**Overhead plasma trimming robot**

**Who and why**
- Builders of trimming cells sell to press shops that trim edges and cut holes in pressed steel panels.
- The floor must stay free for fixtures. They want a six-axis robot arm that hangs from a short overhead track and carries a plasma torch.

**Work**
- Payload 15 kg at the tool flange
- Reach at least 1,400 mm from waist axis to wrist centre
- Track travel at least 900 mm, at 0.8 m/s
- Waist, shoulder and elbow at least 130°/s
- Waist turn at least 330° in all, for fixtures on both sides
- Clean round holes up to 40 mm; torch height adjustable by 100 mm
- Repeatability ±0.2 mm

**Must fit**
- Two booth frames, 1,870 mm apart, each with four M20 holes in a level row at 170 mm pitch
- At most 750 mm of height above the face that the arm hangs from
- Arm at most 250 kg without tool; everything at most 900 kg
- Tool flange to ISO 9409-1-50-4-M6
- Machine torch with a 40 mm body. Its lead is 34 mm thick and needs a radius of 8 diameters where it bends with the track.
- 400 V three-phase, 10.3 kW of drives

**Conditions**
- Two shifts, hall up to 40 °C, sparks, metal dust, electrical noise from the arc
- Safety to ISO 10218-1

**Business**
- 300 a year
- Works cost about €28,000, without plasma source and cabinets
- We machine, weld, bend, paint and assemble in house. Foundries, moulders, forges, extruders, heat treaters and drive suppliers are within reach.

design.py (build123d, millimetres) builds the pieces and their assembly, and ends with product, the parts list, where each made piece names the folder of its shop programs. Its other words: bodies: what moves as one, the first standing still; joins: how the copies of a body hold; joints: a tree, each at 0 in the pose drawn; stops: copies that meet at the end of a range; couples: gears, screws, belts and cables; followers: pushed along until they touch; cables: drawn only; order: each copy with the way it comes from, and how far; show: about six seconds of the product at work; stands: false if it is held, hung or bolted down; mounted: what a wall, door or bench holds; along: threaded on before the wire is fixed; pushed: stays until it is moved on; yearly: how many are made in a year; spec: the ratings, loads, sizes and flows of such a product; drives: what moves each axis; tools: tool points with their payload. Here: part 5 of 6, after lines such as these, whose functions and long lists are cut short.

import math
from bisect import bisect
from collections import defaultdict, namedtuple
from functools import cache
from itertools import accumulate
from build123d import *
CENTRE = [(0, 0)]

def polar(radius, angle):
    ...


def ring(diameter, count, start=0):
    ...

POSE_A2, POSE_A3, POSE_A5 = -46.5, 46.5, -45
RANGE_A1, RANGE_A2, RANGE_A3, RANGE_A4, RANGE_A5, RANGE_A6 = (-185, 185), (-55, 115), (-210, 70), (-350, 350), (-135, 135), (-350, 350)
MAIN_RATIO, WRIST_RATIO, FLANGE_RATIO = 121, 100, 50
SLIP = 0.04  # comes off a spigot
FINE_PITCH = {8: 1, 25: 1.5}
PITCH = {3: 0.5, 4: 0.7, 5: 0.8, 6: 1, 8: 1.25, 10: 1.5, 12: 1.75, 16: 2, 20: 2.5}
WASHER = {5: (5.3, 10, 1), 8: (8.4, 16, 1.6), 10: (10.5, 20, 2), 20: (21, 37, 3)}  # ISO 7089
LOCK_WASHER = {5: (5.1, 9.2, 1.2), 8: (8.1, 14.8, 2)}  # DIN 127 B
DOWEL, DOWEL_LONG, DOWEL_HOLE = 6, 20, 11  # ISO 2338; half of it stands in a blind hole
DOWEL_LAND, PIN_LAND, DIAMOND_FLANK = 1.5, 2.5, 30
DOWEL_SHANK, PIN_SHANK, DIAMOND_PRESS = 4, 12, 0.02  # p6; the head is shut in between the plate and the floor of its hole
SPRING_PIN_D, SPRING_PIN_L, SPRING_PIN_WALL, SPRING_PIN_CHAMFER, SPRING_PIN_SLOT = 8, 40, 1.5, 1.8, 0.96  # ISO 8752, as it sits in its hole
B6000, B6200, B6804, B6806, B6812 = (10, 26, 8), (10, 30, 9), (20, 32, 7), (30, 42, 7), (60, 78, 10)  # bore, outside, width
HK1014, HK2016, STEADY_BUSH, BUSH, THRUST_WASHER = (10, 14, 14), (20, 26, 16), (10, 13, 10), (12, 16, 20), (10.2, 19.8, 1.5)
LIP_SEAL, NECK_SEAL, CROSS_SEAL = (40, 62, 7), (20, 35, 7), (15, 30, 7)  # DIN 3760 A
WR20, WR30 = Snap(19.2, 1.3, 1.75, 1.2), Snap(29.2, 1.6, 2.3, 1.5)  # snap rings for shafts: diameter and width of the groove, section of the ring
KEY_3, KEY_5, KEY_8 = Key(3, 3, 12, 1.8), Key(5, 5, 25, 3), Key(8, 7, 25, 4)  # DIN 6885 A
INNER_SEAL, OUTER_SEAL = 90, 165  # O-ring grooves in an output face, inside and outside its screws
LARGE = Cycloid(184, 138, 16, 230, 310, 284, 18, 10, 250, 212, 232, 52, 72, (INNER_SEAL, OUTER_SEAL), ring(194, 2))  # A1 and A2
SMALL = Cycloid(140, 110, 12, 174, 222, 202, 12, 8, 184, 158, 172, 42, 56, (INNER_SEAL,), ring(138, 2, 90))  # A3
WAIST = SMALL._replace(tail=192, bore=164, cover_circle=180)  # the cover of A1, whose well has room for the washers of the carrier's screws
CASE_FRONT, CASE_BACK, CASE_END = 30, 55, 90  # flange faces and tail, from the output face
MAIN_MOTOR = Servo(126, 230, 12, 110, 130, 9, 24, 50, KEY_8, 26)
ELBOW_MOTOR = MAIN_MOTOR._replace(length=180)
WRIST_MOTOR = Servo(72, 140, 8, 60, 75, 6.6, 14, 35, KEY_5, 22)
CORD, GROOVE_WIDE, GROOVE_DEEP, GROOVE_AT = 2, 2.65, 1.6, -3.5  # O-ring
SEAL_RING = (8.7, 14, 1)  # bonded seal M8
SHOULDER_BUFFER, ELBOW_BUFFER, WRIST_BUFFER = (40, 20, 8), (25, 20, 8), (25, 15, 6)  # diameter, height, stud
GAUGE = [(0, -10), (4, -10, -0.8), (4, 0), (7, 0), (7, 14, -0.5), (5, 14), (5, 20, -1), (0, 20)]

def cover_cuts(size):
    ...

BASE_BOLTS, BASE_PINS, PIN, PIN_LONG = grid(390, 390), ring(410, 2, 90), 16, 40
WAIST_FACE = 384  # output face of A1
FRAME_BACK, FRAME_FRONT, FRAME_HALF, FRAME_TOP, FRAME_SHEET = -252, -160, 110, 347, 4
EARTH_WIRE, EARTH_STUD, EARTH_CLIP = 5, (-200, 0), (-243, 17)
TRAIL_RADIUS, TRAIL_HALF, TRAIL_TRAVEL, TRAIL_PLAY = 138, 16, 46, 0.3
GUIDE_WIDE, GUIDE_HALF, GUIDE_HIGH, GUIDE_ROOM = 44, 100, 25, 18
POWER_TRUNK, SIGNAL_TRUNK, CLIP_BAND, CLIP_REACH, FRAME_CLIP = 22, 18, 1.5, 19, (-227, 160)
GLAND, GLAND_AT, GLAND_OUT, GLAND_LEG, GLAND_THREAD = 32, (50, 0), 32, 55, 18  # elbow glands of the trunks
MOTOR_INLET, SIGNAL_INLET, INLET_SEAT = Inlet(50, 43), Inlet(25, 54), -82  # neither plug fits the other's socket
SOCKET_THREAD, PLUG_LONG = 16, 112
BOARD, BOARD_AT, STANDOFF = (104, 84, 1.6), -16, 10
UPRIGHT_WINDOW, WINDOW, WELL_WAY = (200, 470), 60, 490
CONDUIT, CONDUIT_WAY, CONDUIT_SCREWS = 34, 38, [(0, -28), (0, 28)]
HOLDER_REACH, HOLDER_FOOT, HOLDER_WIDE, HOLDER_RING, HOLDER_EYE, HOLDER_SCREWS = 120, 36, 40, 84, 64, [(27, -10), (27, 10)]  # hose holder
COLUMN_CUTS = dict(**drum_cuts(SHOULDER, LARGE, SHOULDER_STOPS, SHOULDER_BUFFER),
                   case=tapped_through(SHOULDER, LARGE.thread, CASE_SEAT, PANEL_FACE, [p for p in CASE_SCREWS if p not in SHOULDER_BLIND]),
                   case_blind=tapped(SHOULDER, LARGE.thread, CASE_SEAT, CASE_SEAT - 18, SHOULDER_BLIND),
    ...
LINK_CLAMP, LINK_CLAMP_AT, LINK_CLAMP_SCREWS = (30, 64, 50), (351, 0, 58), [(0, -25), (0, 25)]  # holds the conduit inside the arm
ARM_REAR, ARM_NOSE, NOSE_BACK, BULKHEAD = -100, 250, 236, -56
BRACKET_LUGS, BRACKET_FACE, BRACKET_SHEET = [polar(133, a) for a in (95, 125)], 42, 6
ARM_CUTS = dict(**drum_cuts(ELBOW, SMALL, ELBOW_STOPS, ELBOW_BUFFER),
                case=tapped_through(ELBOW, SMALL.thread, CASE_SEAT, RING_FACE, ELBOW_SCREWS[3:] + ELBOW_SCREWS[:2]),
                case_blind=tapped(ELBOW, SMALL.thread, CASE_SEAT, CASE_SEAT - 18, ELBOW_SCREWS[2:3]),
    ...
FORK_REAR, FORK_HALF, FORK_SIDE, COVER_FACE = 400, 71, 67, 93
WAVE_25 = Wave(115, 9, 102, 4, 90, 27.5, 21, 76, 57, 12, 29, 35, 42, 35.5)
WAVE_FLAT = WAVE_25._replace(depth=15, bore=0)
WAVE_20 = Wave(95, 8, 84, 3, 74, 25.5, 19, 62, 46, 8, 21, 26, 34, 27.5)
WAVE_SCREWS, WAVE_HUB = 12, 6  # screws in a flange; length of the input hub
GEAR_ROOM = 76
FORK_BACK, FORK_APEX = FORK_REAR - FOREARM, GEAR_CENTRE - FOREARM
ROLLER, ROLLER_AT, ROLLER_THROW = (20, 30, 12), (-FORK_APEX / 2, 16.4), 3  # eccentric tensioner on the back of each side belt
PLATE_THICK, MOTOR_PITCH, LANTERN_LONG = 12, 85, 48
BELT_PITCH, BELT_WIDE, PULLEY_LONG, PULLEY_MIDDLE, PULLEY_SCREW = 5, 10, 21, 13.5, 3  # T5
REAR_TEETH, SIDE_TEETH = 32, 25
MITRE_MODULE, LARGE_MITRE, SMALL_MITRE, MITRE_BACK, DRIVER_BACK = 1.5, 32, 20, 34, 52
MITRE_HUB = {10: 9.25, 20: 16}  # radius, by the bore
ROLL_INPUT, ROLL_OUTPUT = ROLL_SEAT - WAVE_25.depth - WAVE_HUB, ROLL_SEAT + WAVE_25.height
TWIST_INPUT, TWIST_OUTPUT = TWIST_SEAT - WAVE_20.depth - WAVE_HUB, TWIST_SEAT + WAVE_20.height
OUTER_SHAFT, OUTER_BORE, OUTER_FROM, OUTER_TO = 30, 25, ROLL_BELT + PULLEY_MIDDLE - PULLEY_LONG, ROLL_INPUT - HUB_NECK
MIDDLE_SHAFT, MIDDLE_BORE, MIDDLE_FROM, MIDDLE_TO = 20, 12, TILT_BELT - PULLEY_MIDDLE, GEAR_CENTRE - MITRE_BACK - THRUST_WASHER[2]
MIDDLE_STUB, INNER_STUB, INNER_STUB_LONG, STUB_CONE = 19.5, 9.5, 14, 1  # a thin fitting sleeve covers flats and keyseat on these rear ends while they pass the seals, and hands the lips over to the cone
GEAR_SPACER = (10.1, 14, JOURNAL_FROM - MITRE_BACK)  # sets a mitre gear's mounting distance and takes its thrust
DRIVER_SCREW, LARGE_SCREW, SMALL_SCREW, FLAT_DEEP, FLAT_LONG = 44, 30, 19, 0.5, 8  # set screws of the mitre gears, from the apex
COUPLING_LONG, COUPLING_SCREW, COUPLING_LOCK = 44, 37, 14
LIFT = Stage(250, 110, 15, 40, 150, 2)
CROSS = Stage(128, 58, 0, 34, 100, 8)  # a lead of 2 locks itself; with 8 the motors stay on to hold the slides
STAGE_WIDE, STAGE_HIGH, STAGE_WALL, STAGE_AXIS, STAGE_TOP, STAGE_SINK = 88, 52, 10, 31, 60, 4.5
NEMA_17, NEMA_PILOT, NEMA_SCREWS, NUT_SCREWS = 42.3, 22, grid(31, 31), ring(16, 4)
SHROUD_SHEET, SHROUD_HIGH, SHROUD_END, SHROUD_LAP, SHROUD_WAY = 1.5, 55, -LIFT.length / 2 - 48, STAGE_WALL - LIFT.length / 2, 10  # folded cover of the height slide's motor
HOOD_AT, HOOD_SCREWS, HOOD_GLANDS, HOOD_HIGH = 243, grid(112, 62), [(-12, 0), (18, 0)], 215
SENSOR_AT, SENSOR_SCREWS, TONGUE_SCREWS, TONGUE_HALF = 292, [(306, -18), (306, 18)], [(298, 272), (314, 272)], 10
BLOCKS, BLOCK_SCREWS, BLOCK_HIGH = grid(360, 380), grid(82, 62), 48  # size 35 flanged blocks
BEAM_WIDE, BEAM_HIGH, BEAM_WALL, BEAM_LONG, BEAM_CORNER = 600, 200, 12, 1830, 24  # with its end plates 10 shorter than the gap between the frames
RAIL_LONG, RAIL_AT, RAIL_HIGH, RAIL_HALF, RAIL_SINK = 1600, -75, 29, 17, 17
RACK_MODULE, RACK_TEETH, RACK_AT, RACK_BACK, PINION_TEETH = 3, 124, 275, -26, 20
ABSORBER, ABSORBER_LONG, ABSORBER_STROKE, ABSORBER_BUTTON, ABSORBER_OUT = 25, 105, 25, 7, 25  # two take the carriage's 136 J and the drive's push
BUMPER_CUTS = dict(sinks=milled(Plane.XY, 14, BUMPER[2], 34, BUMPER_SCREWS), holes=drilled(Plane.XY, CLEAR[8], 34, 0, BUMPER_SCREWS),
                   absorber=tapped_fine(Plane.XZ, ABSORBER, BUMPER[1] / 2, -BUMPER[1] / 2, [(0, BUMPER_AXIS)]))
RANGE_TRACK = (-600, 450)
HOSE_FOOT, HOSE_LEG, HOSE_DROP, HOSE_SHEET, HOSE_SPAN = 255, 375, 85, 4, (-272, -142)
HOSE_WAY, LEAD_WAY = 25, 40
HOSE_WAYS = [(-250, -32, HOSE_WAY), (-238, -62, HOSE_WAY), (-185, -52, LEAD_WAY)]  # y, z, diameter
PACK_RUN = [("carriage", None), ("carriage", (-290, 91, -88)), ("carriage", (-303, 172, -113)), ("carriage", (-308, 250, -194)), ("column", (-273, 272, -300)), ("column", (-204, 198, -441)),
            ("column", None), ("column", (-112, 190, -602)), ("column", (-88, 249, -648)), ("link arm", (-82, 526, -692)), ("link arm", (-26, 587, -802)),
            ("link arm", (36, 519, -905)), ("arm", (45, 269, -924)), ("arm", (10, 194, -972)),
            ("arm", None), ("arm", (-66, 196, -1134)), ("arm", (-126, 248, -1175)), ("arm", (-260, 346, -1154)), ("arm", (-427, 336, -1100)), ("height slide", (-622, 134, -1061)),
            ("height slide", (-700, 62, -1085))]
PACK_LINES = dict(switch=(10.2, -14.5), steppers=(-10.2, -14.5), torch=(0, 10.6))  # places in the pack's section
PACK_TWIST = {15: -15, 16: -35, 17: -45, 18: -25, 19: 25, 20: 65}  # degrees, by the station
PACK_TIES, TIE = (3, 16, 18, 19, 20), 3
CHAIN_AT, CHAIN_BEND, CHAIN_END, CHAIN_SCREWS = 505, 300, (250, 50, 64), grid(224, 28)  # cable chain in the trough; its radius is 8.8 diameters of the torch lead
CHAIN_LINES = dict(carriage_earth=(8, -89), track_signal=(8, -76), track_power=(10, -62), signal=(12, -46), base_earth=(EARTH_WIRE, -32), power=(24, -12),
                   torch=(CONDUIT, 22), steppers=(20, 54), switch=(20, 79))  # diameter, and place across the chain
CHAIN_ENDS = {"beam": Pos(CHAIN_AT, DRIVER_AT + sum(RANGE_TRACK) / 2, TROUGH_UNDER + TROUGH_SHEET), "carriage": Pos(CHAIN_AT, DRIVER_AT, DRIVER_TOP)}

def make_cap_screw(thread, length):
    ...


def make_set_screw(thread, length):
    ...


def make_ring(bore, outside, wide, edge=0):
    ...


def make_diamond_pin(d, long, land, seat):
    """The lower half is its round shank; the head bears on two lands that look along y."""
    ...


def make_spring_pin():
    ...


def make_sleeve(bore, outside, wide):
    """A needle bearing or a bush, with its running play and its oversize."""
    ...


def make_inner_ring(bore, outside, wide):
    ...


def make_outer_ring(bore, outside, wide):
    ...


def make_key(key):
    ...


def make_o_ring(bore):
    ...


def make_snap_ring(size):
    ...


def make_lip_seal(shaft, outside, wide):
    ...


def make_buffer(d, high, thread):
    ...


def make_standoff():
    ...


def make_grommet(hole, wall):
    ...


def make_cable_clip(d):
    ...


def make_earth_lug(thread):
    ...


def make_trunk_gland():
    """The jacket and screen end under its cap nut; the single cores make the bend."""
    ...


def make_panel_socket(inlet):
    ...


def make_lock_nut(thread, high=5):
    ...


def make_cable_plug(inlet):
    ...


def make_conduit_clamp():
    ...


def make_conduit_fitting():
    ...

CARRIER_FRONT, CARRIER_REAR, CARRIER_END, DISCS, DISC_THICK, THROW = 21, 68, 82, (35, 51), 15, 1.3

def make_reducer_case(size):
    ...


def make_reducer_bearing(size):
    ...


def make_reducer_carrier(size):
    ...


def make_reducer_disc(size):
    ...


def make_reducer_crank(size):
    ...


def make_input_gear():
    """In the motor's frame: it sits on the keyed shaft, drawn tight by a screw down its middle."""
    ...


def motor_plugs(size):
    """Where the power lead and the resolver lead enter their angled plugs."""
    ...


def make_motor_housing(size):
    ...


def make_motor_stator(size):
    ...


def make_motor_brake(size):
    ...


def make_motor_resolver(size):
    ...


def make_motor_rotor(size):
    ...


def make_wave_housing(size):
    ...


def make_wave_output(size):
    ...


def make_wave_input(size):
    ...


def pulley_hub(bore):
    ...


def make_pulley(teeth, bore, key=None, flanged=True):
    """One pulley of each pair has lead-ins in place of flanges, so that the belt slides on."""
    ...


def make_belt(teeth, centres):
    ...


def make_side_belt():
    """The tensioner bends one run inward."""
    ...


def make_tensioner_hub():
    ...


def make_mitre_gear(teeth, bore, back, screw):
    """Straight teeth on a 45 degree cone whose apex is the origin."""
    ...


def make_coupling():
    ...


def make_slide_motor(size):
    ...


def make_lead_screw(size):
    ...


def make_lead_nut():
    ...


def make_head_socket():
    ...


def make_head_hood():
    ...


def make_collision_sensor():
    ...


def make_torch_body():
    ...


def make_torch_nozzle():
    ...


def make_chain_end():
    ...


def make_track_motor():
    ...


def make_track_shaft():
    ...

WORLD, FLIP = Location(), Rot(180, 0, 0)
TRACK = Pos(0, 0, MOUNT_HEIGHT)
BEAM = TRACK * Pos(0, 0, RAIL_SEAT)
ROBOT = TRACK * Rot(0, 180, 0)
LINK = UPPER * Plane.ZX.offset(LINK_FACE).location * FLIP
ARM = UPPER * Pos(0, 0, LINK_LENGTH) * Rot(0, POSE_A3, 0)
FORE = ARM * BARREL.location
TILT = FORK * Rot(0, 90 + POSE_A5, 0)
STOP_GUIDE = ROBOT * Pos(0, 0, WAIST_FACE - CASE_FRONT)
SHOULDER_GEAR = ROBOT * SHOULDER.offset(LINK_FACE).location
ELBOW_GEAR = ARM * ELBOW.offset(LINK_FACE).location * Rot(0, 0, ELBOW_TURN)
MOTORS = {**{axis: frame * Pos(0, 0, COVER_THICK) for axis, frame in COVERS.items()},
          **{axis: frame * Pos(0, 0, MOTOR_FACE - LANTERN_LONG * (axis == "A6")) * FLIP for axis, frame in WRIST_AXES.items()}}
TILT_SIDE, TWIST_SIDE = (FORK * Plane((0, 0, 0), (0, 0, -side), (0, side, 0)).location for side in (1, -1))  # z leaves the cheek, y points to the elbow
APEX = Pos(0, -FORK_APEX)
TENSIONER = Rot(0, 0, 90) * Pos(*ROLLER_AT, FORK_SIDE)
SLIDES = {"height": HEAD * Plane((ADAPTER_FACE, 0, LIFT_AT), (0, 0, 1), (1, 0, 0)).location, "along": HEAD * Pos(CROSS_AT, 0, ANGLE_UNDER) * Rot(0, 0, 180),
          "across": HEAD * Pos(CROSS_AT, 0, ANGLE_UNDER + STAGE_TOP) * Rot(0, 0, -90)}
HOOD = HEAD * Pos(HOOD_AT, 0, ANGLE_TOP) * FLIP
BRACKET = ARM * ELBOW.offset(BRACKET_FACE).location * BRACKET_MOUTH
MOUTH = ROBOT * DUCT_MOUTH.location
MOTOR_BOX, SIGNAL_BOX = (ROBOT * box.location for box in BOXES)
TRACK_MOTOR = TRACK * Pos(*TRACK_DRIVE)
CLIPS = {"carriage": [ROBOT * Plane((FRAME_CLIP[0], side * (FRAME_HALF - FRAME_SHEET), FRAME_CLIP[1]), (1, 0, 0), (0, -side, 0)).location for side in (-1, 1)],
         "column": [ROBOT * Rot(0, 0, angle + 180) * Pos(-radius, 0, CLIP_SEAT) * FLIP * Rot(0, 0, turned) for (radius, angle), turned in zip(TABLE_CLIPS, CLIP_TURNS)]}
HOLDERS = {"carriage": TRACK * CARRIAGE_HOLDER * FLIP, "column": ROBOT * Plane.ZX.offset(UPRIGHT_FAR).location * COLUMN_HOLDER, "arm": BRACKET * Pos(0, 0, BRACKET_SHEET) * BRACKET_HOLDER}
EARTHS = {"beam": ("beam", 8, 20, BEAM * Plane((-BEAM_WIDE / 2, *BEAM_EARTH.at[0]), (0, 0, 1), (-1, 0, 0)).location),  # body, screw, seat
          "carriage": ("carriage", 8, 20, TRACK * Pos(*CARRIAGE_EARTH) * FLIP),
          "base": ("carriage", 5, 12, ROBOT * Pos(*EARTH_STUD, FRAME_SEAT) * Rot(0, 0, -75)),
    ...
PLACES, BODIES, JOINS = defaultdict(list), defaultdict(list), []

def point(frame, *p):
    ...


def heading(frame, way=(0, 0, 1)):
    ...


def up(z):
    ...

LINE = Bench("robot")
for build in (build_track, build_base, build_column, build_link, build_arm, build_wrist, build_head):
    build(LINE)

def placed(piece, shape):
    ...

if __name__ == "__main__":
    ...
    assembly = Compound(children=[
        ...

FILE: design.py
        *placed("Absorber nut", make_lock_nut(ABSORBER, 8)),  # Absorber nut
        *placed("Chain end", make_chain_end()),  # Chain end
        *placed("Shoulder buffer", make_buffer(*SHOULDER_BUFFER)),  # Shoulder buffer
        *placed("Elbow buffer", make_buffer(*ELBOW_BUFFER)),  # Elbow buffer
        *placed("Wrist buffer", make_buffer(*WRIST_BUFFER)),  # Wrist buffer
        *placed("Track motor", make_track_motor()),  # Track motor
        *placed("Track motor shaft", make_track_shaft()),  # Track motor shaft
        *placed("Pinion set screw", make_set_screw(8, 10)),  # Pinion set screw
        *placed("Hose grommet", make_grommet(HOSE_WAY, HOSE_SHEET)),  # Hose grommet
        *placed("Lead grommet", make_grommet(LEAD_WAY, HOSE_SHEET)),  # Lead grommet
        *placed("Holder grommet", make_grommet(HOLDER_EYE, HOSE_SHEET)),  # Holder grommet
        *placed("Stepper grommet", make_grommet(SHROUD_WAY, SHROUD_SHEET)),  # Stepper grommet
        *placed("Earth lug M8", make_earth_lug(8)),  # Earth lug M8
        *placed("Cover pin", make_spring_pin()),  # Cover pin
        *placed("Earth lug M5", make_earth_lug(5)),  # Earth lug M5
        *placed("Earth clip", make_cable_clip(EARTH_WIRE)),  # Earth clip
        *placed("Power clip", make_cable_clip(POWER_TRUNK)),  # Power clip
        *placed("Signal clip", make_cable_clip(SIGNAL_TRUNK)),  # Signal clip
        *placed("Panel socket", make_panel_socket(MOTOR_INLET)),  # Panel socket
        *placed("Socket nut", make_lock_nut(MOTOR_INLET.thread)),  # Socket nut
        *placed("Cable plug", make_cable_plug(MOTOR_INLET)),  # Cable plug
        *placed("Signal socket", make_panel_socket(SIGNAL_INLET)),  # Signal socket
        *placed("Signal socket nut", make_lock_nut(SIGNAL_INLET.thread)),  # Signal socket nut
        *placed("Signal plug", make_cable_plug(SIGNAL_INLET)),  # Signal plug
        *placed("Trunk gland", make_trunk_gland()),  # Trunk gland
        *placed("Gland nut", make_lock_nut(GLAND)),  # Gland nut
        *placed("Standoff", make_standoff()),  # Standoff
        *placed("Large reducer case", make_reducer_case(LARGE)),  # Large reducer case
        *placed("Large reducer bearing", make_reducer_bearing(LARGE)),  # Large reducer bearing

        *placed("Large reducer carrier", make_reducer_carrier(LARGE)),  # Large reducer carrier
        *placed("Large reducer disc", make_reducer_disc(LARGE)),  # Large reducer disc
        *placed("Large reducer crank", make_reducer_crank(LARGE)),  # Large reducer crank
        *placed("Window grommet", make_grommet(WINDOW, 10)),  # Window grommet
        *placed("Shaft seal", make_lip_seal(*LIP_SEAL)),  # Shaft seal
        *placed("Neck seal", make_lip_seal(*NECK_SEAL)),  # Neck seal
        *placed("Cross shaft seal", make_lip_seal(*CROSS_SEAL)),  # Cross shaft seal
        *placed("Oil plug", make_set_screw(8, 8)),  # Oil plug
        *placed("Main motor housing", make_motor_housing(MAIN_MOTOR)),  # Main motor housing
        *placed("Main motor stator", make_motor_stator(MAIN_MOTOR)),  # Main motor stator
        *placed("Main motor brake", make_motor_brake(MAIN_MOTOR)),  # Main motor brake
        *placed("Main motor resolver", make_motor_resolver(MAIN_MOTOR)),  # Main motor resolver
        *placed("Main motor rotor", make_motor_rotor(MAIN_MOTOR)),  # Main motor rotor
        *placed("Large input gear", make_input_gear()),  # Large input gear
        *placed("Bonded seal", make_ring(*SEAL_RING)),  # Bonded seal
        *placed("Conduit fitting", make_conduit_fitting()),  # Conduit fitting
        *placed("Conduit clamp", make_conduit_clamp()),  # Conduit clamp
        *placed("Small reducer case", make_reducer_case(SMALL)),  # Small reducer case
        *placed("Small reducer bearing", make_reducer_bearing(SMALL)),  # Small reducer bearing
        *placed("Small reducer carrier", make_reducer_carrier(SMALL)),  # Small reducer carrier
        *placed("Small reducer disc", make_reducer_disc(SMALL)),  # Small reducer disc
        *placed("Small reducer crank", make_reducer_crank(SMALL)),  # Small reducer crank
        *placed("Elbow motor housing", make_motor_housing(ELBOW_MOTOR)),  # Elbow motor housing
        *placed("Elbow motor stator", make_motor_stator(ELBOW_MOTOR)),  # Elbow motor stator
        *placed("Elbow motor brake", make_motor_brake(ELBOW_MOTOR)),  # Elbow motor brake
        *placed("Elbow motor resolver", make_motor_resolver(ELBOW_MOTOR)),  # Elbow motor resolver
        *placed("Elbow motor rotor", make_motor_rotor(ELBOW_MOTOR)),  # Elbow motor rotor
        *placed("Small input gear", make_input_gear()),  # Small input gear
        *placed("Roll unit housing", make_wave_housing(WAVE_25)),  # Roll unit housing
        *placed("Roll unit output", make_wave_output(WAVE_25)),  # Roll unit output
        *placed("Roll unit input", make_wave_input(WAVE_25)),  # Roll unit input
        *placed("Needle bearing HK2016", make_sleeve(*HK2016)),  # Needle bearing HK2016
        *placed("Steady bush", make_sleeve(*STEADY_BUSH)),  # Steady bush
        *placed("Snap ring WR30", make_snap_ring(WR30)),  # Snap ring WR30
        *placed("Snap ring WR20", make_snap_ring(WR20)),  # Snap ring WR20
        *placed("Needle bearing HK1014", make_sleeve(*HK1014)),  # Needle bearing HK1014
        *placed("Thrust washer", make_ring(*THRUST_WASHER)),  # Thrust washer
        *placed("Gear spacer", make_ring(*GEAR_SPACER)),  # Gear spacer
        *placed("Bearing 6804 inner ring", make_inner_ring(*B6804)),  # Bearing 6804 inner ring
        *placed("Bearing 6804 outer ring", make_outer_ring(*B6804)),  # Bearing 6804 outer ring
        *placed("Hollow mitre gear", make_mitre_gear(LARGE_MITRE, MIDDLE_SHAFT, DRIVER_BACK, DRIVER_SCREW)),  # Hollow mitre gear
        *placed("Small mitre gear", make_mitre_gear(SMALL_MITRE, B6000[0], MITRE_BACK, SMALL_SCREW)),  # Small mitre gear
        *placed("Bearing 6000 inner ring", make_inner_ring(*B6000)),  # Bearing 6000 inner ring
        *placed("Bearing 6000 outer ring", make_outer_ring(*B6000)),  # Bearing 6000 outer ring
        *placed("Bearing 6200 inner ring", make_inner_ring(*B6200)),  # Bearing 6200 inner ring
        *placed("Bearing 6200 outer ring", make_outer_ring(*B6200)),  # Bearing 6200 outer ring
        *placed("Large mitre gear", make_mitre_gear(LARGE_MITRE, B6000[0], MITRE_BACK, LARGE_SCREW)),  # Large mitre gear
        *placed("Tilt unit housing", make_wave_housing(WAVE_FLAT)),  # Tilt unit housing
        *placed("Tilt unit output", make_wave_output(WAVE_FLAT)),  # Tilt unit output
        *placed("Tilt unit input", make_wave_input(WAVE_FLAT)),  # Tilt unit input
        *placed("Twist unit housing", make_wave_housing(WAVE_20)),  # Twist unit housing
        *placed("Twist unit output", make_wave_output(WAVE_20)),  # Twist unit output
        *placed("Twist unit input", make_wave_input(WAVE_20)),  # Twist unit input
        *placed("Bearing 6812 inner ring", make_inner_ring(*B6812)),  # Bearing 6812 inner ring
        *placed("Bearing 6812 outer ring", make_outer_ring(*B6812)),  # Bearing 6812 outer ring
        *placed("Plain side pulley", make_pulley(SIDE_TEETH, B6000[0], KEY_3, flanged=False)),  # Plain side pulley
        *placed("Side pulley", make_pulley(SIDE_TEETH, B6000[0], KEY_3)),  # Side pulley
        *placed("Side belt", make_side_belt()),  # Side belt
        *placed("Tensioner hub", make_tensioner_hub()),  # Tensioner hub
        *placed("Tensioner roller", make_ring(*ROLLER, 0.5)),  # Tensioner roller
        *placed("Bearing 6806 inner ring", make_inner_ring(*B6806)),  # Bearing 6806 inner ring
        *placed("Bearing 6806 outer ring", make_outer_ring(*B6806)),  # Bearing 6806 outer ring
        *placed("Outer shaft pulley", make_pulley(REAR_TEETH, OUTER_SHAFT)),  # Outer shaft pulley
        *placed("Middle shaft pulley", make_pulley(REAR_TEETH, MIDDLE_STUB)),  # Middle shaft pulley
        *placed("Coupling", make_coupling()),  # Coupling
        *placed("Rear belt", make_belt(REAR_TEETH, MOTOR_PITCH)),  # Rear belt
        *placed("Wrist motor housing", make_motor_housing(WRIST_MOTOR)),  # Wrist motor housing
        *placed("Wrist motor stator", make_motor_stator(WRIST_MOTOR)),  # Wrist motor stator
        *placed("Wrist motor brake", make_motor_brake(WRIST_MOTOR)),  # Wrist motor brake
        *placed("Wrist motor resolver", make_motor_resolver(WRIST_MOTOR)),  # Wrist motor resolver
        *placed("Wrist motor rotor", make_motor_rotor(WRIST_MOTOR)),  # Wrist motor rotor
        *placed("Motor pulley", make_pulley(REAR_TEETH, WRIST_MOTOR.shaft, KEY_5, flanged=False)),  # Motor pulley
        *placed("Access plug", make_set_screw(8, 8)),  # Access plug
        *placed("Flange pin", make_ring(0, 6, 20, 0.5)),  # Flange pin
        *placed("Dowel pin", make_ring(0, DOWEL, DOWEL_LONG, 0.6)),  # Dowel pin
        *placed("Diamond pin", make_diamond_pin(DOWEL, DOWEL_LONG, DOWEL_LAND, DOWEL_SHANK)),  # Diamond pin
        *placed("Slide bush", make_sleeve(*BUSH)),  # Slide bush
        *placed("Height nut", make_lead_nut()),  # Height nut
        *placed("Height motor", make_slide_motor(LIFT)),  # Height motor
        *placed("Height lead screw", make_lead_screw(LIFT)),  # Height lead screw
        *placed("Cross nut", make_lead_nut()),  # Cross nut
        *placed("Cross motor", make_slide_motor(CROSS)),  # Cross motor
        *placed("Cross lead screw", make_lead_screw(CROSS)),  # Cross lead screw
        *placed("Head socket", make_head_socket()),  # Head socket
        *placed("Head hood", make_head_hood()),  # Head hood
        *placed("Collision sensor", make_collision_sensor()),  # Collision sensor
        *placed("Torch body", make_torch_body()),  # Torch body
        *placed("Torch nozzle", make_torch_nozzle()),  # Torch nozzle
        *placed("Key 8x7x25", make_key(KEY_8)),  # Key 8x7x25
        *placed("Lock washer M8", make_ring(*LOCK_WASHER[8])),  # Lock washer M8
        *placed("Lock washer M5", make_ring(*LOCK_WASHER[5])),  # Lock washer M5
        *placed("Washer M20", make_ring(*WASHER[20])),  # Washer M20
        *placed("Washer M8", make_ring(*WASHER[8])),  # Washer M8
        *placed("Washer M5", make_ring(*WASHER[5])),  # Washer M5
        *placed("Base O-ring", make_o_ring(LARGE.tail - 2 * GROOVE_DEEP)),  # Base O-ring
        *placed("Large face O-ring", make_o_ring(OUTER_SEAL - CORD)),  # Large face O-ring
        *placed("Waist O-ring", make_o_ring(WAIST.bore - 2 * GROOVE_DEEP)),  # Waist O-ring
        *placed("Small O-ring", make_o_ring(SMALL.bore - 2 * GROOVE_DEEP)),  # Small O-ring
        *placed("Large O-ring", make_o_ring(LARGE.bore - 2 * GROOVE_DEEP)),  # Large O-ring
        *placed("Washer M10", make_ring(*WASHER[10])),  # Washer M10
        *placed("Small face O-ring", make_o_ring(INNER_SEAL - CORD)),  # Small face O-ring
        *placed("Neck O-ring", make_o_ring(GEAR_ROOM - 2 * GROOVE_DEEP)),  # Neck O-ring
        *placed("Trunnion O-ring", make_o_ring(B6812[0] - 2 * GROOVE_DEEP)),  # Trunnion O-ring
        *placed("Set screw M4x6", make_set_screw(4, 6)),  # Set screw M4x6
        *placed("Key 3x3x12", make_key(KEY_3)),  # Key 3x3x12
        *placed("Set screw M4x4", make_set_screw(4, 4)),  # Set screw M4x4
        *placed("Key 5x5x25", make_key(KEY_5)),  # Key 5x5x25
        *placed("Screw M3x6", make_cap_screw(3, 6)),  # Screw M3x6
        *placed("Screw M3x8", make_cap_screw(3, 8)),  # Screw M3x8
        *placed("Screw M3x10", make_cap_screw(3, 10)),  # Screw M3x10
        *placed("Screw M3x12", make_cap_screw(3, 12)),  # Screw M3x12
        *placed("Screw M3x20", make_cap_screw(3, 20)),  # Screw M3x20
        *placed("Screw M4x6", make_cap_screw(4, 6)),  # Screw M4x6
        *placed("Screw M4x10", make_cap_screw(4, 10)),  # Screw M4x10
        *placed("Screw M4x12", make_cap_screw(4, 12)),  # Screw M4x12
        *placed("Screw M4x16", make_cap_screw(4, 16)),  # Screw M4x16
        *placed("Screw M4x20", make_cap_screw(4, 20)),  # Screw M4x20
        *placed("Screw M4x25", make_cap_screw(4, 25)),  # Screw M4x25
        *placed("Screw M5x8", make_cap_screw(5, 8)),  # Screw M5x8
        *placed("Screw M5x10", make_cap_screw(5, 10)),  # Screw M5x10
        *placed("Screw M5x12", make_cap_screw(5, 12)),  # Screw M5x12
        *placed("Screw M5x16", make_cap_screw(5, 16)),  # Screw M5x16
        *placed("Screw M5x20", make_cap_screw(5, 20)),  # Screw M5x20
        *placed("Screw M5x25", make_cap_screw(5, 25)),  # Screw M5x25
        *placed("Screw M5x65", make_cap_screw(5, 65)),  # Screw M5x65
        *placed("Screw M6x12", make_cap_screw(6, 12)),  # Screw M6x12
        *placed("Screw M6x16", make_cap_screw(6, 16)),  # Screw M6x16
        *placed("Screw M6x25", make_cap_screw(6, 25)),  # Screw M6x25
        *placed("Screw M6x35", make_cap_screw(6, 35)),  # Screw M6x35
        *placed("Screw M8x20", make_cap_screw(8, 20)),  # Screw M8x20
        *placed("Screw M8x25", make_cap_screw(8, 25)),  # Screw M8x25
        *placed("Screw M8x30", make_cap_screw(8, 30)),  # Screw M8x30
        *placed("Screw M8x40", make_cap_screw(8, 40)),  # Screw M8x40
        *placed("Screw M8x50", make_cap_screw(8, 50)),  # Screw M8x50
        *placed("Screw M8x65", make_cap_screw(8, 65)),  # Screw M8x65
        *placed("Screw M10x30", make_cap_screw(10, 30)),  # Screw M10x30
        *placed("Screw M10x40", make_cap_screw(10, 40)),  # Screw M10x40
        *placed("Screw M10x45", make_cap_screw(10, 45)),  # Screw M10x45
        *placed("Screw M10x60", make_cap_screw(10, 60)),  # Screw M10x60
        *placed("Screw M16x20", make_cap_screw(16, 20)),  # Screw M16x20
        *placed("Screw M20x60", make_cap_screw(20, 60)),  # Screw M20x60
    ])

# ======================================================================================== pieces
ORANGE, BLACK, DARK, SILVER, BRIGHT, OILED = "#e0591b paint", "#17181a paint", "dark grey paint", "aluminium", "zinc steel", "blackened steel"
CASTING, ALLOY, SHEET, MILD, CARBON, TOUGH, SHAFTING = "aluminium A356", "aluminium 6061-T6", "steel DC01", "mild steel S235", "steel C45", "alloy steel 42CrMo4", "hardened shaft steel"
MADE = [(CASTING, ORANGE, ["Base", "Rotating column", "Link arm", "Arm housing", "Fork", "Wrist cover", "Tilting housing"]),
        (CASTING, DARK, ["Connector box", "Signal box"]),
        (ALLOY, ORANGE, ["Waist gear cover", "Large gear cover", "Small gear cover", "Wrist housing", "Motor plate", "Nose cap"]),
        (ALLOY, BLACK, ["Motor lantern"]),
        (ALLOY, "#333a47 paint", ["Head wedge"]),
        (ALLOY, SILVER, ["Trunnion", "Head adapter", "Height frame", "Height slider", "Cross frame", "Cross slider", "Head angle", "Torch table", "Torch clamp", "Torch arm"]),
        (MILD, BLACK, ["Beam", "Beam end plate", "Rail pad", "Rack pad", "Conduit bracket", "Hose holder"]),
        (MILD, DARK, ["Trough hanger", "Trough bearer", "Cable trough"]),
        (MILD, ORANGE, ["Carriage plate", "Bumper block", "Hose bracket", "Chain driver", "Connector frame"]),
        (SHEET, BLACK, ["Base cover"]),
        (SHEET, DARK, ["Box lid"]),
        (SHEET, OILED, ["Bearing retainer", "Stepper plate"]),
        (MILD, OILED, ["Nut ring"]),
        ("structural steel S355", OILED, ["Stop guide", "Stop keeper"]),
        ("aluminium 6063-T6", SILVER, ["Crush tube"]),
        ("aluminium 5052-H32", SILVER, ["Stepper cover"]),
        (CARBON, OILED, ["Centring ring"]),
        (CARBON, "steel", ["Fork neck", "Shaft hub", "Outer shaft"]),
        (TOUGH, "steel", ["Cross shaft", "Pinion shaft"]),
        (TOUGH, OILED, ["Tool flange", "Track pinion", "Trailing stop"]),
        (SHAFTING, "steel", ["Middle shaft", "Inner shaft", "Height rod", "Cross rod"]),
        ("free-cutting steel 11SMnPb30", OILED, ["Gauge cartridge"]),
        ("rubber NBR", "black rubber", ["Cover gasket", "Box gasket"]),
        ("FR4", "green plastic", ["Resolver board"])]
pieces = {name: {"folder": name.lower().replace(" ", "_"), "material": material, "finish": finish} for material, finish, names in MADE for name in names}


def threads(thread, at, start, end, plane=Plane.XY, male=False, pitch=None):
    return [{"male": male, "d": thread, "pitch": pitch or PITCH.get(thread, 1.5), "from": point(plane.location, *p, start), "to": point(plane.location, *p, end)} for p in at]


def hub_threads(bore, hub, z):
    """One set screw in a keyed hub, two in a hub on a hollow shaft."""
    return threads(4, [(z, 0)], hub, bore / 2, Plane.ZX) + threads(4, [(0, z)] * (bore >= MIDDLE_STUB), hub, bore / 2, Plane.YZ)


def buy(piece, name, grams, finish="steel", material="steel", **more):
    pieces[piece] = {"bought": name, "finish": finish, "material": material, "grams": grams, **more}


pieces["Gauge cartridge"]["threads"] = threads(8, CENTRE, 0, GAUGE[0][1], male=True)
for name, cuts in (("Rotating column", (COLUMN_CUTS["lugs"], COLUMN_CUTS["gauges"])), ("Arm housing", (ARM_CUTS["lugs"], ARM_CUTS["gauge"])), ("Bumper block", (BUMPER_CUTS["absorber"],))):
    pieces[name]["threads"] = [hole for cut in cuts for hole in threads(cut.d, cut.at, cut.top, cut.bottom, cut.plane)]

for name in PLACES:
    kind, _, size = name.rpartition(" ")
    if kind in ("Screw", "Set screw", "Washer"):
        pieces[name] = {"bought": {"Screw": "ISO4762 ", "Set screw": "ISO4026 ", "Washer": "ISO7089 "}[kind] + size, "finish": BRIGHT}
for name, standard in (("Base pin", f"ISO2338 {PIN}x{PIN_LONG}"), ("Flange pin", "ISO2338 6x20"), ("Pinion set screw", "ISO4026 M8x10"), ("Dowel pin", f"ISO2338 {DOWEL}x{DOWEL_LONG}"),
                       ("Base O-ring", f"ORING {LARGE.tail - 2 * GROOVE_DEEP:g}x{CORD}"), ("Large face O-ring", f"ORING {OUTER_SEAL - CORD}x{CORD}"), ("Small face O-ring", f"ORING {INNER_SEAL - CORD}x{CORD}"),
                       ("Large O-ring", f"ORING {LARGE.bore - 2 * GROOVE_DEEP:g}x{CORD}"), ("Small O-ring", f"ORING {SMALL.bore - 2 * GROOVE_DEEP:g}x{CORD}"),
                       ("Waist O-ring", f"ORING {WAIST.bore - 2 * GROOVE_DEEP:g}x{CORD}"), ("Neck O-ring", f"ORING {GEAR_ROOM - 2 * GROOVE_DEEP:g}x{CORD}"),
                       ("Trunnion O-ring", f"ORING {B6812[0] - 2 * GROOVE_DEEP:g}x{CORD}")):
    pieces[name] = {"bought": standard}
for side, share in (("inner", 0.35), ("outer", 0.65)):
    for number, size, grams in ((6000, B6000, 19), (6200, B6200, 32), (6804, B6804, 18), (6806, B6806, 24), (6812, B6812, 104)):
        buy(f"Bearing {number} {side} ring", "{} bearing {}-2RS, {} x {} x {}".format("thin section" if number > 6800 else "deep groove ball", number, *size), round(share * grams))

for kind, size, rating, grams in (("Large", LARGE, 1080, (12500, 800, 6200, 2400, 420)), ("Small", SMALL, 490, (6000, 380, 3400, 1100, 280))):
    unit = f"cycloidal reducer {MAIN_RATIO}:1, {rating} N m, with main bearings and input gear"
    for part, mass in zip(("case", "bearing", "carrier", "disc", "crank"), grams):
        buy(f"{kind} reducer {part}", unit, mass, ORANGE if part == "case" else "steel")
    buy(f"{kind} input gear", unit, 450)
    pieces[f"{kind} reducer case"]["threads"] = threads(6, cover_cuts(size)["holes"].at, CASE_END, CASE_END - 16)
    pieces[f"{kind} reducer carrier"]["threads"] = threads(10, ring(size.ring, size.count), 0, CARRIER_FRONT - 0.5)
for kind, size, rating, grams in (("Main", MAIN_MOTOR, "3 kW 9.5 N m 6.5 A", (4900, 3900, 1300, 250, 2700)), ("Elbow", ELBOW_MOTOR, "1.4 kW 4.5 N m 3.2 A", (3700, 2700, 950, 250, 2000)),
                                  ("Wrist", WRIST_MOTOR, "0.5 kW 1.1 N m 1.4 A", (1000, 660, 230, 80, 530))):
    for part, mass, finish in zip(("housing", "stator", "brake", "resolver", "rotor"), grams, (BLACK, "copper", OILED, "brass", "steel")):
        buy(f"{kind} motor {part}", f"AC servo motor 400 V {rating}, with 24 V brake, resolver and thermal protector", mass, finish)
    if size.key == KEY_8:
        pieces[f"{kind} motor rotor"]["threads"] = threads(8, CENTRE, -size.reach, 20 - size.reach)
for kind, size, unit, grams in (("Roll", WAVE_25, f"size 25, {WRIST_RATIO}:1, high-torque series 87 N m, hollow shaft", (1430, 420, 140)), ("Tilt", WAVE_FLAT, f"size 25, {WRIST_RATIO}:1, high-torque series 87 N m, short, input shaft", (1050, 420, 250)),
                                ("Twist", WAVE_20, f"size 20, {FLANGE_RATIO}:1, hollow shaft", (940, 280, 85))):
    for part, mass in zip(("housing", "output", "input"), grams):
        buy(f"{kind} unit {part}", f"strain wave reducer {unit}, sealed, with crossed roller bearing", mass)
    pieces[f"{kind} unit housing"]["threads"] = threads(3, ring(size.circle, 2, 180 / WAVE_SCREWS), size.thick, 0)
    pieces[f"{kind} unit output"]["threads"] = threads(4, ring(size.ring, size.count), size.height, size.height - 8)
    if size.bore:
        pieces[f"{kind} unit input"]["threads"] = threads(3, ring(size.hub_circle, 6), -size.depth - WAVE_HUB, 5 - size.depth - WAVE_HUB)
for kind, size in (("Height", LIFT), ("Cross", CROSS)):
    unit = f"stepper motor NEMA 17 x {size.motor}, 24 V 1.5 A, with lead screw Tr8x{size.lead} x {size.screw} and flange nut"
    buy(f"{kind} motor", unit, 6 * size.motor, OILED, threads=threads(3, NEMA_SCREWS, 0, -4.5))
    buy(f"{kind} lead screw", unit, size.screw // 2)
    buy(f"{kind} nut", unit, 14, "brass", "brass")
for key, grams in ((KEY_3, 0.8), (KEY_5, 4.7), (KEY_8, 10)):
    buy(f"Key {key.wide}x{key.high}x{key.long}", f"parallel key DIN 6885 A {key.wide} x {key.high} x {key.long}", grams)
for name, teeth, bore, grams in (("Motor pulley", REAR_TEETH, WRIST_MOTOR.shaft, 78), ("Outer shaft pulley", REAR_TEETH, OUTER_SHAFT, 60), ("Middle shaft pulley", REAR_TEETH, MIDDLE_STUB, 72),
                                 ("Side pulley", SIDE_TEETH, B6000[0], 52), ("Plain side pulley", SIDE_TEETH, B6000[0], 42)):
    buy(name, f"timing pulley T5, {teeth} teeth, for a belt {BELT_WIDE} wide, bore {bore}", grams, SILVER, "aluminium", threads=hub_threads(bore, pulley_hub(bore), PULLEY_SCREW))
for name, length in (("Rear belt", REAR_TEETH * BELT_PITCH + 2 * MOTOR_PITCH), ("Side belt", (SIDE_TEETH + 1) * BELT_PITCH - 2 * FORK_APEX)):
    buy(name, f"timing belt T5-{length}, {BELT_WIDE} wide", round(length / 45), "black rubber", "rubber", flexible=True)
for name, teeth, bore, screw, grams in (("Hollow mitre gear", LARGE_MITRE, MIDDLE_SHAFT, DRIVER_SCREW, 145), ("Large mitre gear", LARGE_MITRE, B6000[0], LARGE_SCREW, 69),
                                        ("Small mitre gear", SMALL_MITRE, B6000[0], SMALL_SCREW, 43)):
    buy(name, f"mitre gear, hardened, module {MITRE_MODULE}, {teeth} teeth, bore {bore}", grams, threads=hub_threads(bore, MITRE_HUB[bore], screw))
buy("Coupling", f"metal bellows coupling {WRIST_MOTOR.shaft} to {INNER_STUB}, keyed, 4.5 N m", 105, threads=hub_threads(INNER_STUB, 13, COUPLING_SCREW) + threads(4, [(COUPLING_LOCK, 0)], 13, WRIST_MOTOR.shaft / 2, Plane.ZY))
for name, grams in (("Tensioner hub", 27), ("Tensioner roller", 30)):
    buy(name, f"eccentric belt tensioner, sealed ball bearing roller {ROLLER[1]} x {ROLLER[2]}, throw {ROLLER_THROW}", grams)
for name, d, shank, long, grams in (("Base diamond pin", PIN, PIN_SHANK, PIN_LONG, 35), ("Diamond pin", DOWEL, DOWEL_SHANK, DOWEL_LONG, 2.5)):
    buy(name, f"diamond locating pin, hardened and ground, shank {shank} p6, head {d - SLIP:g}, {long} long", grams)
buy("Cover pin", f"slotted spring pin ISO 8752 {SPRING_PIN_D} x {SPRING_PIN_L}, heavy duty, 42.76 kN", 9, OILED, "spring steel")
buy("Gear spacer", "ground spacer ring 10 x 14 x 4, in steps of 0.05, picked for the backlash", 2)
buy("Thrust washer", "thrust washer 10 x 20 x 1.5, bronze with PTFE lining", 3, "bronze", "bronze")
buy("Needle bearing HK1014", "drawn cup needle bearing HK1014-2RS, sealed, 10 x 14 x 14", 5)
buy("Needle bearing HK2016", "drawn cup needle bearing HK2016-2RS, sealed, 20 x 26 x 16", 18)
buy("Steady bush", "sintered bronze bush {} x {} x {}".format(*STEADY_BUSH), 4, "bronze", "sintered bronze")
for shaft, grams in ((MIDDLE_SHAFT, 1.1), (OUTER_SHAFT, 2.6)):
    buy(f"Snap ring WR{shaft}", f"snap ring WR{shaft}, a circlip without lugs for a shaft of {shaft}", grams, OILED, "spring steel", flexible=True)
buy("Slide bush", "sintered bronze bush 12 x 16 x 20", 12, "bronze", "sintered bronze")
for name, size, compound, grams in (("Shaft seal", LIP_SEAL, "NBR", 27), ("Neck seal", NECK_SEAL, "FKM", 9), ("Cross shaft seal", CROSS_SEAL, "NBR", 7)):
    buy(name, "rotary shaft seal {} x {} x {}, type A, {}".format(*size, compound.lower()), grams, "black rubber", f"rubber {compound}")
buy("Bonded seal", "bonded seal M8, 8.7 x 14 x 1, nitrile", 1, BRIGHT)
for name in ("Oil plug", "Access plug"):
    buy(name, "taper screw plug DIN906 M8x1, steel, hexagon socket 4", 2, BRIGHT, threads=threads(8, CENTRE, 0, -8, male=True, pitch=FINE_PITCH[8]))
buy("Washer M10", "hardened washer M10, ISO 7089, 300 HV, {} x {} x {}".format(*WASHER[10]), 3.6, BRIGHT)
for kind, (d, high, thread), grams in (("Shoulder", SHOULDER_BUFFER, 50), ("Elbow", ELBOW_BUFFER, 22), ("Wrist", WRIST_BUFFER, 16)):
    buy(f"{kind} buffer", f"polyurethane buffer {d} x {high}, 92 Shore A, with stud M{thread}", grams, "black rubber", "rubber", threads=threads(thread, CENTRE, 0, -thread, male=True))
for name, grams, finish in (("Absorber body", 240, OILED), ("Absorber rod", 35, "steel")):
    buy(name, f"hydraulic shock absorber M{ABSORBER} x 1.5, stroke {ABSORBER_STROKE}, 136 J", grams, finish)
pieces["Absorber body"]["threads"] = threads(ABSORBER, CENTRE, 0, -ABSORBER_LONG, male=True)
buy("Absorber nut", f"lock nut M{ABSORBER} x 1.5, steel", 18, OILED, threads=threads(ABSORBER, CENTRE, 0, 8))
buy("Chain end", f"end bracket of a cable chain 200 x 42, radius {CHAIN_BEND}, with strain relief clamps and threaded inserts", 660, "black plastic", "PA6-GF30", threads=threads(6, CHAIN_SCREWS, 0, 12))
buy("Standoff", f"hexagon standoff M3 x {STANDOFF}, male and female", 2, "brass", "brass", threads=threads(3, CENTRE, 0, -6, male=True) + threads(3, CENTRE, STANDOFF, STANDOFF - 7))
for kind, hole in (("Holder", HOLDER_EYE), ("Hose", HOSE_WAY), ("Lead", LEAD_WAY), ("Window", WINDOW), ("Stepper", SHROUD_WAY)):
    buy(f"{kind} grommet", f"rubber grommet for a hole of {hole}", 3, "black rubber", "rubber")
for kind, d in (("Power", POWER_TRUNK), ("Signal", SIGNAL_TRUNK), ("Earth", EARTH_WIRE)):
    buy(f"{kind} clip", f"cable clamp, P-shaped, for {d} mm, rubber-lined steel", 7, BRIGHT)
for thread, core, grams in ((5, 6, 2), (8, 16, 9)):
    buy(f"Lock washer M{thread}", "spring lock washer M{}, DIN 127 B, {} x {} x {}".format(thread, *LOCK_WASHER[thread]), grams / 5, BRIGHT)
    buy(f"Earth lug M{thread}", f"ring terminal M{thread}, {core} mm2", grams, "copper", "copper")
for socket, plug, (d, _), rating in (("Panel socket", "Cable plug", MOTOR_INLET, "47 contacts, 630 V, 25 A on the power contacts"), ("Signal socket", "Signal plug", SIGNAL_INLET, "12 contacts, screened, 60 V")):
    buy(socket, f"circular panel socket M{d} with flange seal, IP67, keyed, {rating}", 3 * d, BRIGHT, "zinc", threads=threads(d, CENTRE, 0, -SOCKET_THREAD, male=True) + threads(d + 4, CENTRE, 8, 20, male=True))
    buy(plug, f"circular cable plug, IP67, keyed, {rating}, with coupling ring and cord grip", 8 * d, BRIGHT, "zinc", threads=threads(d + 4, CENTRE, 8, 20))
for name, d in (("Socket nut", MOTOR_INLET.thread), ("Signal socket nut", SIGNAL_INLET.thread), ("Gland nut", GLAND)):
    buy(name, f"lock nut M{d} x 1.5", d // 2, BRIGHT, "brass", threads=threads(d, CENTRE, 0, 5))
buy("Trunk gland", f"elbow cable gland M{GLAND} x 1.5 with screen contact and flange seal, IP68, for 16 to 24 mm", 210, BRIGHT, "brass", threads=threads(GLAND, CENTRE, 0, GLAND_THREAD, male=True))
buy("Conduit clamp", f"clamp block for corrugated conduit {CONDUIT}, with two threaded inserts M8", 70, "black plastic", "PA6", threads=threads(8, LINK_CLAMP_SCREWS, LINK_CLAMP[2] / 2, LINK_CLAMP[2] / 2 - 16))
buy("Conduit fitting", f"flanged conduit clamp fitting for corrugated conduit {CONDUIT}", 26, "black plastic", "PA6")
for name, grams in (("Head socket", 340), ("Head hood", 480)):
    buy(name, "heavy-duty connector set 24 B, 16 A, for the head's 24 V circuits: surface housing with locking levers, high hood with two cable glands", grams, "grey paint", "aluminium")
buy("Collision sensor", "magnetic breakaway torch mount with 24 V switch", 520, SILVER, "aluminium", threads=threads(5, TONGUE_SCREWS, TONGUE_HALF, -TONGUE_HALF, Plane.XZ))
buy("Torch body", "plasma machine torch 100 A, body 40", 820, "black plastic", "phenolic laminate")
buy("Torch nozzle", "plasma machine torch 100 A, body 40", 75, "copper", "copper")
buy("Rail", f"profile guide rail, size 35 x {RAIL_LONG}", 10100)
buy("Guide block", "flanged ball guide block, size 35", 1560, threads=threads(10, BLOCK_SCREWS, -BLOCK_HIGH, 18 - BLOCK_HIGH))
buy("Rack", f"gear rack, hardened, module {RACK_MODULE}, 29 x 29, {RACK_TEETH} teeth", 6200, OILED)
for name, grams, finish in (("Track motor", 10200, BLACK), ("Track motor shaft", 800, "steel")):
    buy(name, "AC servo motor 400 V 1.4 kW 4.5 N m 3.2 A with planetary gearbox 10:1, 24 V brake, resolver and thermal protector", grams, finish)


# ======================================================================================== joints and drives
def joint(name, on, moves, frame, span=None, pose=0, kind="hinge", way=(0, 0, 1)):
    return {"name": name, "type": kind, "on": on, "moves": moves, "at": point(frame, 0, 0, 0), "axis": heading(frame, way), **({"range": [end - pose for end in span]} if span else {})}

# The ranges are the controller's. Buffers stand just beyond those of A1, A2, A3 and A5, shock absorbers beyond the track's.
joints = [joint("track", "beam", "carriage", BEAM, RANGE_TRACK, kind="slide", way=(0, 1, 0)),
          joint("A1", "carriage", "column", ROBOT * up(WAIST_FACE), RANGE_A1),
          joint("A2", "column", "link arm", SHOULDER_GEAR, RANGE_A2, POSE_A2),
          joint("A3", "link arm", "arm", ELBOW_GEAR, RANGE_A3, POSE_A3),
          joint("A4", "arm", "fork", FORE * up(ROLL_OUTPUT), RANGE_A4),
          joint("A5", "fork", "hand", TILT_SIDE, RANGE_A5, POSE_A5),
          joint("A6", "hand", "flange", TILT * up(TWIST_OUTPUT), RANGE_A6),
          joint("trailing stop", "carriage", "trailing stop", STOP_GUIDE * up(GUIDE_ROOM), (-TRAIL_TRAVEL, TRAIL_TRAVEL)),
          *(joint(body, on, body, frame) for body, on, frame in (
              ("track pinion", "carriage", TRACK_MOTOR), ("A1 rotor", "column", MOTORS["A1"]), ("A2 rotor", "column", MOTORS["A2"]), ("A3 rotor", "arm", MOTORS["A3"]),
              ("A4 rotor", "arm", MOTORS["A4"] * FLIP), ("A5 rotor", "arm", MOTORS["A5"] * FLIP), ("A6 rotor", "fork", FORE * up(FORK_REAR)),
              ("outer shaft", "arm", FORE * up(BULKHEAD)), ("middle shaft", "fork", FORE * up(FORK_REAR)),
              ("A5 cross shaft", "fork", TILT_SIDE * APEX), ("A5 input", "fork", TILT_SIDE), ("A6 cross shaft", "fork", TWIST_SIDE * APEX), ("A6 centre shaft", "hand", TWIST_SIDE),
              ("A6 input", "hand", TILT), ("A5 tensioner", "fork", TILT_SIDE * TENSIONER), ("A6 tensioner", "fork", TWIST_SIDE * TENSIONER)))]
couples = [{"follows": "track pinion", "drive": "track", "ratio": 360 / (math.pi * RACK_MODULE * PINION_TEETH), "between": ["Track pinion-1", "Rack-1"]},
           *({"follows": follows, "drive": drive, "ratio": ratio, "between": between, "unit": True} for follows, drive, ratio, *between in (
               ("A1 rotor", "A1", MAIN_RATIO - 1, "Large input gear-1", "Large reducer crank-1"), ("A2 rotor", "A2", MAIN_RATIO, "Large input gear-2", "Large reducer crank-4"),
               ("A3 rotor", "A3", -MAIN_RATIO, "Small input gear-1", "Small reducer crank-1"), ("outer shaft", "A4", -WRIST_RATIO, "Roll unit input-1", "Roll unit output-1"),
               ("A5 input", "A5", -WRIST_RATIO, "Tilt unit input-1", "Tilt unit output-1"), ("A6 input", "A6", -FLANGE_RATIO, "Twist unit input-1", "Twist unit output-1"))),
           {"follows": "A4 rotor", "drive": "outer shaft", "between": ["Motor pulley-1", "Outer shaft pulley-1"], "belt": "Rear belt-1"},
           {"follows": "A5 cross shaft", "drive": "A5 input", "between": ["Plain side pulley-1", "Side pulley-1"], "belt": "Side belt-1"},
           {"follows": "middle shaft", "drive": "A5 cross shaft", "ratio": 1, "between": ["Hollow mitre gear-1", "Large mitre gear-1"]},
           {"follows": "A5 rotor", "drive": "middle shaft", "between": ["Motor pulley-2", "Middle shaft pulley-1"], "belt": "Rear belt-2"},
           {"follows": "A6 centre shaft", "drive": "A6 input", "ratio": -1, "between": ["Small mitre gear-4", "Small mitre gear-3"]},
           {"follows": "A6 cross shaft", "drive": "A6 centre shaft", "between": ["Plain side pulley-2", "Side pulley-2"], "belt": "Side belt-2"},
           *({"follows": f"{axis} tensioner", "drive": f"{axis} cross shaft", "between": [f"Tensioner roller-{k}", f"Plain side pulley-{k}"], "belt": f"Side belt-{k}", "crossed": True} for k, axis in ((1, "A5"), (2, "A6"))),
           {"follows": "A6 rotor", "drive": "A6 cross shaft", "ratio": 1, "between": ["Small mitre gear-1", "Small mitre gear-2"]}]
# Rated torque is the motor's times the ratio, at 85% through a cycloidal reducer and 70 to 75% through the wrist, or the reducer's own if that is less.
# The track's 4.5 N m go through its 10:1 gearbox to a pinion of 30 pitch radius: 1500 N, or 1400 after losses.
drives = [{"joint": "track", "by": ["Track motor-1", "Track motor shaft-1"], "rated": 1400, "peak": 3500, "speed": 900, "brake": True},
          *({"joint": axis, "by": [f"{kind} motor housing-{k}", f"{kind} motor rotor-{k}"], "rated": rated, "peak": peak, "speed": speed, "brake": True} for axis, kind, k, rated, peak, speed in (
              ("A1", "Main", 1, 970, 2500, 152), ("A2", "Main", 2, 975, 2500, 152), ("A3", "Elbow", 1, 460, 1200, 152),
              ("A4", "Wrist", 1, 82, 157, 284), ("A5", "Wrist", 2, 78, 157, 293), ("A6", "Wrist", 3, 25, 56, 600)))]
for drive in drives[-2:]:  # the motor of A6 also turns with A5
    drive["with"] = "A4"
for name, kind, k, size, on in (("height", "Height", 1, LIFT, "flange"), ("along", "Cross", 1, CROSS, "height slide"), ("across", "Cross", 2, CROSS, "along slide")):
    frame, half = SLIDES[name] * up(STAGE_AXIS) * Plane.YZ.location, (size.length - size.slider) / 2 - STAGE_WALL
    joints += [joint(name, on, f"{name} slide", frame, (-half, half), size.middle, kind="slide"), joint(f"{name} screw", on, f"{name} screw", frame * up(-size.length / 2))]
    couples.append({"follows": f"{name} screw", "drive": name, "ratio": -360 / size.lead, "between": [f"{kind} lead screw-{k}", f"{kind} nut-{k}"], "unit": True})
    drives.append({"joint": name, "by": [f"{kind} motor-{k}", f"{kind} lead screw-{k}"], "rated": 480 // size.lead, "peak": 640 // size.lead, "speed": 10 * size.lead})


# ======================================================================================== cables
PX, PY, PZ, MX, MY, MZ = (1, 0, 0), (0, 1, 0), (0, 0, 1), (-1, 0, 0), (0, -1, 0), (0, 0, -1)
POWER, SIGNAL, SHEATH, HOSE, EARTH = "black rubber", "dark grey plastic", "black plastic", "#8b9096 plastic", "green plastic"
TOGETHER = (0, 0, 0)
LOOP_RADIUS, LOOP_END, LOOP_MIDDLE, LOOP_BEND = 176, 147, 199, 137  # the loops fill the cover's height; the trunks are robot cable for 5 diameters, and bend at over 6
SIGNAL_INSET, EARTH_INSET = 21, 34  # the loops lie one inside the other
CHAIN_RUN = 400  # from the fixed end to the bend


def cable(d, finish, *runs):
    """A run is a body, a frame and points in it; a point without a direction takes it from its neighbours."""
    stations = [(body, Vector(point(frame, *p[:3])), heading(frame, p[3]) if p[3:] else None) for body, frame, *points in runs for p in points]
    legs = [(b[1] - a[1]).normalized() for a, b in zip(stations, stations[1:])]
    ways = [heading(WORLD, (a + b).normalized()) for a, b in zip(legs[:1] + legs, legs + legs[-1:])]
    return {"d": d, "finish": finish, "through": [[body, list(p), way or usual] for (body, p, way), usual in zip(stations, ways)]}


def around(radius, *stations):
    return [(*polar(radius, angle), z) for angle, z in stations]


def rolling_loop(inset):
    """Between base and cover. The bend rolls half as far as A1 turns, so each run is half of A1's swing long."""
    turn_at, bend = LOOP_END - RANGE_A1[1] / 2, LOOP_BEND - inset

    def station(angle, wrap):
        reach, z = polar(bend, wrap)
        angle -= math.degrees(reach / LOOP_RADIUS)
        return *polar(LOOP_RADIUS, angle), LOOP_MIDDLE + z, (*polar(z / bend, angle + 90), reach / bend)

    fixed = [station(turn_at + a, -90) for a in (60, 30)] + [station(turn_at, wrap) for wrap in range(-90, 91, 30)]
    return ("carriage", ROBOT, *fixed), ("column", ROBOT, *(station(turn_at + a, 90) for a in (40, 66, 90)))


def trunk(side, d, inset, inward, rise, onward):
    """From a connector box's gland through its clip and its loop, and on in the same sense up to its clip under the turntable."""
    eye = (CLIP_REACH, 0, d / 2 + CLIP_BAND)
    return [("carriage", (MOTOR_BOX, SIGNAL_BOX)[side > 0], (GLAND_AT[0], 0, -FRAME_SHEET - GLAND_OUT, MX), (GLAND_AT[0] - GLAND_LEG, 0, -FRAME_SHEET - GLAND_OUT, MX)),
            ("carriage", CLIPS["carriage"][side > 0], (*eye, (0, -side, 0))), ("carriage", ROBOT, *inward), *rolling_loop(inset),
            ("column", ROBOT, *rise), ("column", CLIPS["column"][side > 0], (*eye, (0, side, 0))), ("column", ROBOT, *onward, COLUMN_BRANCH[3])]


def chain_loop(x):
    """From the chain's fixed end, which lies at half the travel, round its bend to the moving end."""
    (fixed, moving), z, half = (TRACK * end for end in CHAIN_ENDS.values()), CHAIN_END[2] / 2, CHAIN_END[1] / 2
    bend = [(x, CHAIN_RUN + reach, z + CHAIN_BEND + rise, (0, -rise / CHAIN_BEND, reach / CHAIN_BEND)) for reach, rise in (polar(CHAIN_BEND, a) for a in range(-90, 91, 45))]
    return [("beam", fixed, (x, half, z, PY), *bend), ("carriage", moving, (x, half, z, MY))]


def chain_line(name, finish, *runs):
    """A line from the cabinets: along the trough, through the chain and its two strain reliefs, and on from the carriage."""
    (fixed, moving), (d, x), z, half = (TRACK * end for end in CHAIN_ENDS.values()), CHAIN_LINES[name], CHAIN_END[2] / 2, CHAIN_END[1] / 2
    fall = 80 + 5 * d  # radius of the bend in which it leaves the moving end
    return cable(d, finish, ("beam", fixed, (x, -BEAM_LONG / 2 - fixed.position.Y, d / 2, PY), (x, -250, d / 2, PY), (x, -half, z, PY)), *chain_loop(x), ("carriage", moving, (x, -half, z, MY), (x, -half - 0.7 * fall, z - 0.3 * fall)), *runs)


def stud(name, way):
    """The end of an earth wire in its ring terminal."""
    body, thread, length, seat = EARTHS[name]
    return body, seat, (4 * thread, 0, thread / 2 + 0.5, way)


def motor_leads(axis, size, body, *runs, rear=False):
    """The power lead and the resolver lead of a motor, side by side; each run also says which way they lie apart."""
    thick = (9, 6) if size.key == KEY_8 else (7, 6)
    return [cable(d, finish, *((on, frame, *((*(Vector(p[:3]) + Vector(apart) * 4.5 * side), *p[3:]) for p in points)) for on, frame, apart, *points in runs),
                  (body, MOTORS[axis], (x, y, size.length - 4, MZ) if rear else (x, y, z, PZ)))
            for d, finish, side, (x, y, z) in zip(thick, (POWER, SIGNAL), (1, -1), motor_plugs(size))]


def pack_stations():
    """The dress pack's sections from the carriage's holder on, each as a body and a frame whose z runs along the lines."""
    eyes = {body: Plane(point(seat, HOSE_SHEET / 2, 0, HOLDER_REACH), heading(seat, PY), heading(seat, PX if body == "carriage" else MX)) for body, seat in HOLDERS.items()}
    spots = [Vector(point(TRACK, *at)) if at else eyes[body].origin for body, at in PACK_RUN]
    stations, across = [], eyes["carriage"].x_dir
    for (body, at), before, spot, after in zip(PACK_RUN, spots[:1] + spots, spots, spots[1:] + [Vector(point(HOOD, 0, 0, HOOD_HIGH + 60))]):
        way = ((spot - before).normalized() + (after - spot).normalized()).normalized() if at else eyes[body].z_dir
        across = (across - way * across.dot(way)).normalized()
        stations.append((body, Plane(spot, across, way).location * Rot(0, 0, PACK_TWIST.get(len(stations), 0))))
    return stations


def cable_tie(body, frame):
    """Drawn tight round the three lines of the dress pack."""
    wraps = dict(switch=(-90, -38, 14), torch=(14, 65, 115, 166), steppers=(166, 218, 270))
    loop = [(*Vector(PACK_LINES[name]) + polar((CHAIN_LINES[name][0] + TIE) / 2, a), (*polar(1, a + 90), 0)) for name, angles in wraps.items() for a in angles]
    return cable(TIE, SHEATH, (body, frame, *loop, loop[0]))


def dress(name, finish, way, shift, *ends):
    """One line of the torch's dress pack: from the chain through the hose bracket and the three holders, in which it slides, to the head."""
    (y, z, _), x = HOSE_WAYS[way], CHAIN_AT + CHAIN_LINES[name][1]
    return chain_line(name, finish, ("carriage", TRACK, (x, y + 90, z + 260), (x - 45, y + 18, z + 60), (HOSE_LEG + 5, y, z, MX), (HOSE_LEG - 15, y, z, MX)),
                      ("carriage", TRACK * Pos(shift), (205, -262, -88), (41, -290, -94), (-135, -305, -108)),
                      *((body, frame, (*PACK_LINES[name], 0, PZ)) for body, frame in pack_stations()), *ends)


# The harness runs through two lengths of conduit, which end in the link arm's clamp.
# The shoulder's is 690 long, where A2 at its worst, 46 degrees, draws out 646
SHOULDER_RUN = [("column", MOUTH, (0, 0, 10, PZ), (0, 0, 24, PZ)), ("column", TRACK, (-157, -297, -520), (-199, -315, -565), (-234, -301, -614)),
                ("link arm", LINK, (33, 20, 105), (86, -12, 68), (195, -40, 63)), ("link arm", LINK * Pos(LINK_CLAMP_AT), (-LINK_CLAMP[0] / 2, 0, 0, PX))]
ELBOW_RUN = [("link arm", LINK * Pos(LINK_CLAMP_AT), (LINK_CLAMP[0] / 2, 0, 0, PX)), ("link arm", LINK, (447, 2, 64), (590, -12, 128), (651, -64, 114)),
             ("arm", TRACK, (95, -192, -1218), (48, -128, -1205), (18, -41, -1086)), ("arm", BRACKET, (0, 0, -24, PZ), (0, 0, BRACKET_SHEET, PZ))]
COLUMN_BRANCH = ("column", ROBOT, TOGETHER, (*polar(176, -104), 386, (0.97, -0.24, 0)))
ELBOW_BRANCH = ("arm", BRACKET, TOGETHER, (0, 0, BRACKET_SHEET, PZ))
WRIST_BRANCH = ("arm", ARM, TOGETHER, (-108, 76, 45, PZ))
# Supply, from the cabinets:
#   400 V three-phase from seven servo amplifiers (peak A1, A2 20 A, A3 and track 10 A, wrist 4 A), on 1.5 and 0.75 mm2 cores with earth: motor plug, power trunk (38 cores), a lead to each motor.
#   The cabinets fuse every rail; the motors' thermal protectors lie in one loop in the power trunk and trip the amplifiers.
#   24 V 5 A for the brakes from the controller's brake relay: one pair in each power lead. The cell's stop buttons open the drive contactor and that relay.
#   15 V 0.5 A, buffered by the cabinet's battery until the brakes hold, and RS-422 through the signal plug to the resolver board,
#   which excites and reads six resolvers by the signal trunk (18 screened pairs) and the resolver leads. The track's resolver goes straight to its amplifier.
#   24 V 1.5 A a phase from three stepper drivers, which home on the slides' ends, and the collision switch's input: grey conduits, head connector, four leads.
#   Protective earth: wires to studs on beam, carriage, base and motor box; from the base to studs on column, link arm and arm; from the head connector to studs on the head.
#   100 A DC, pilot arc, gas and coolant from the plasma source: the black torch lead. The current returns through the work clamp.
# From holder to holder and on to the hood the shortest line of the dress pack is 943, 1165 and 1110 long. All of A2, A3 and A5, with a quarter turn of A1, A4 and A6 each way,
# draw out 930, 1085 and 1025 at most; while the pack is fitted, the cell sets the software limit switches of those three axes to that quarter turn.
cables = [
    *(cable(24, SHEATH, *chain_loop(x)) for x, y in CHAIN_SCREWS[:2]),
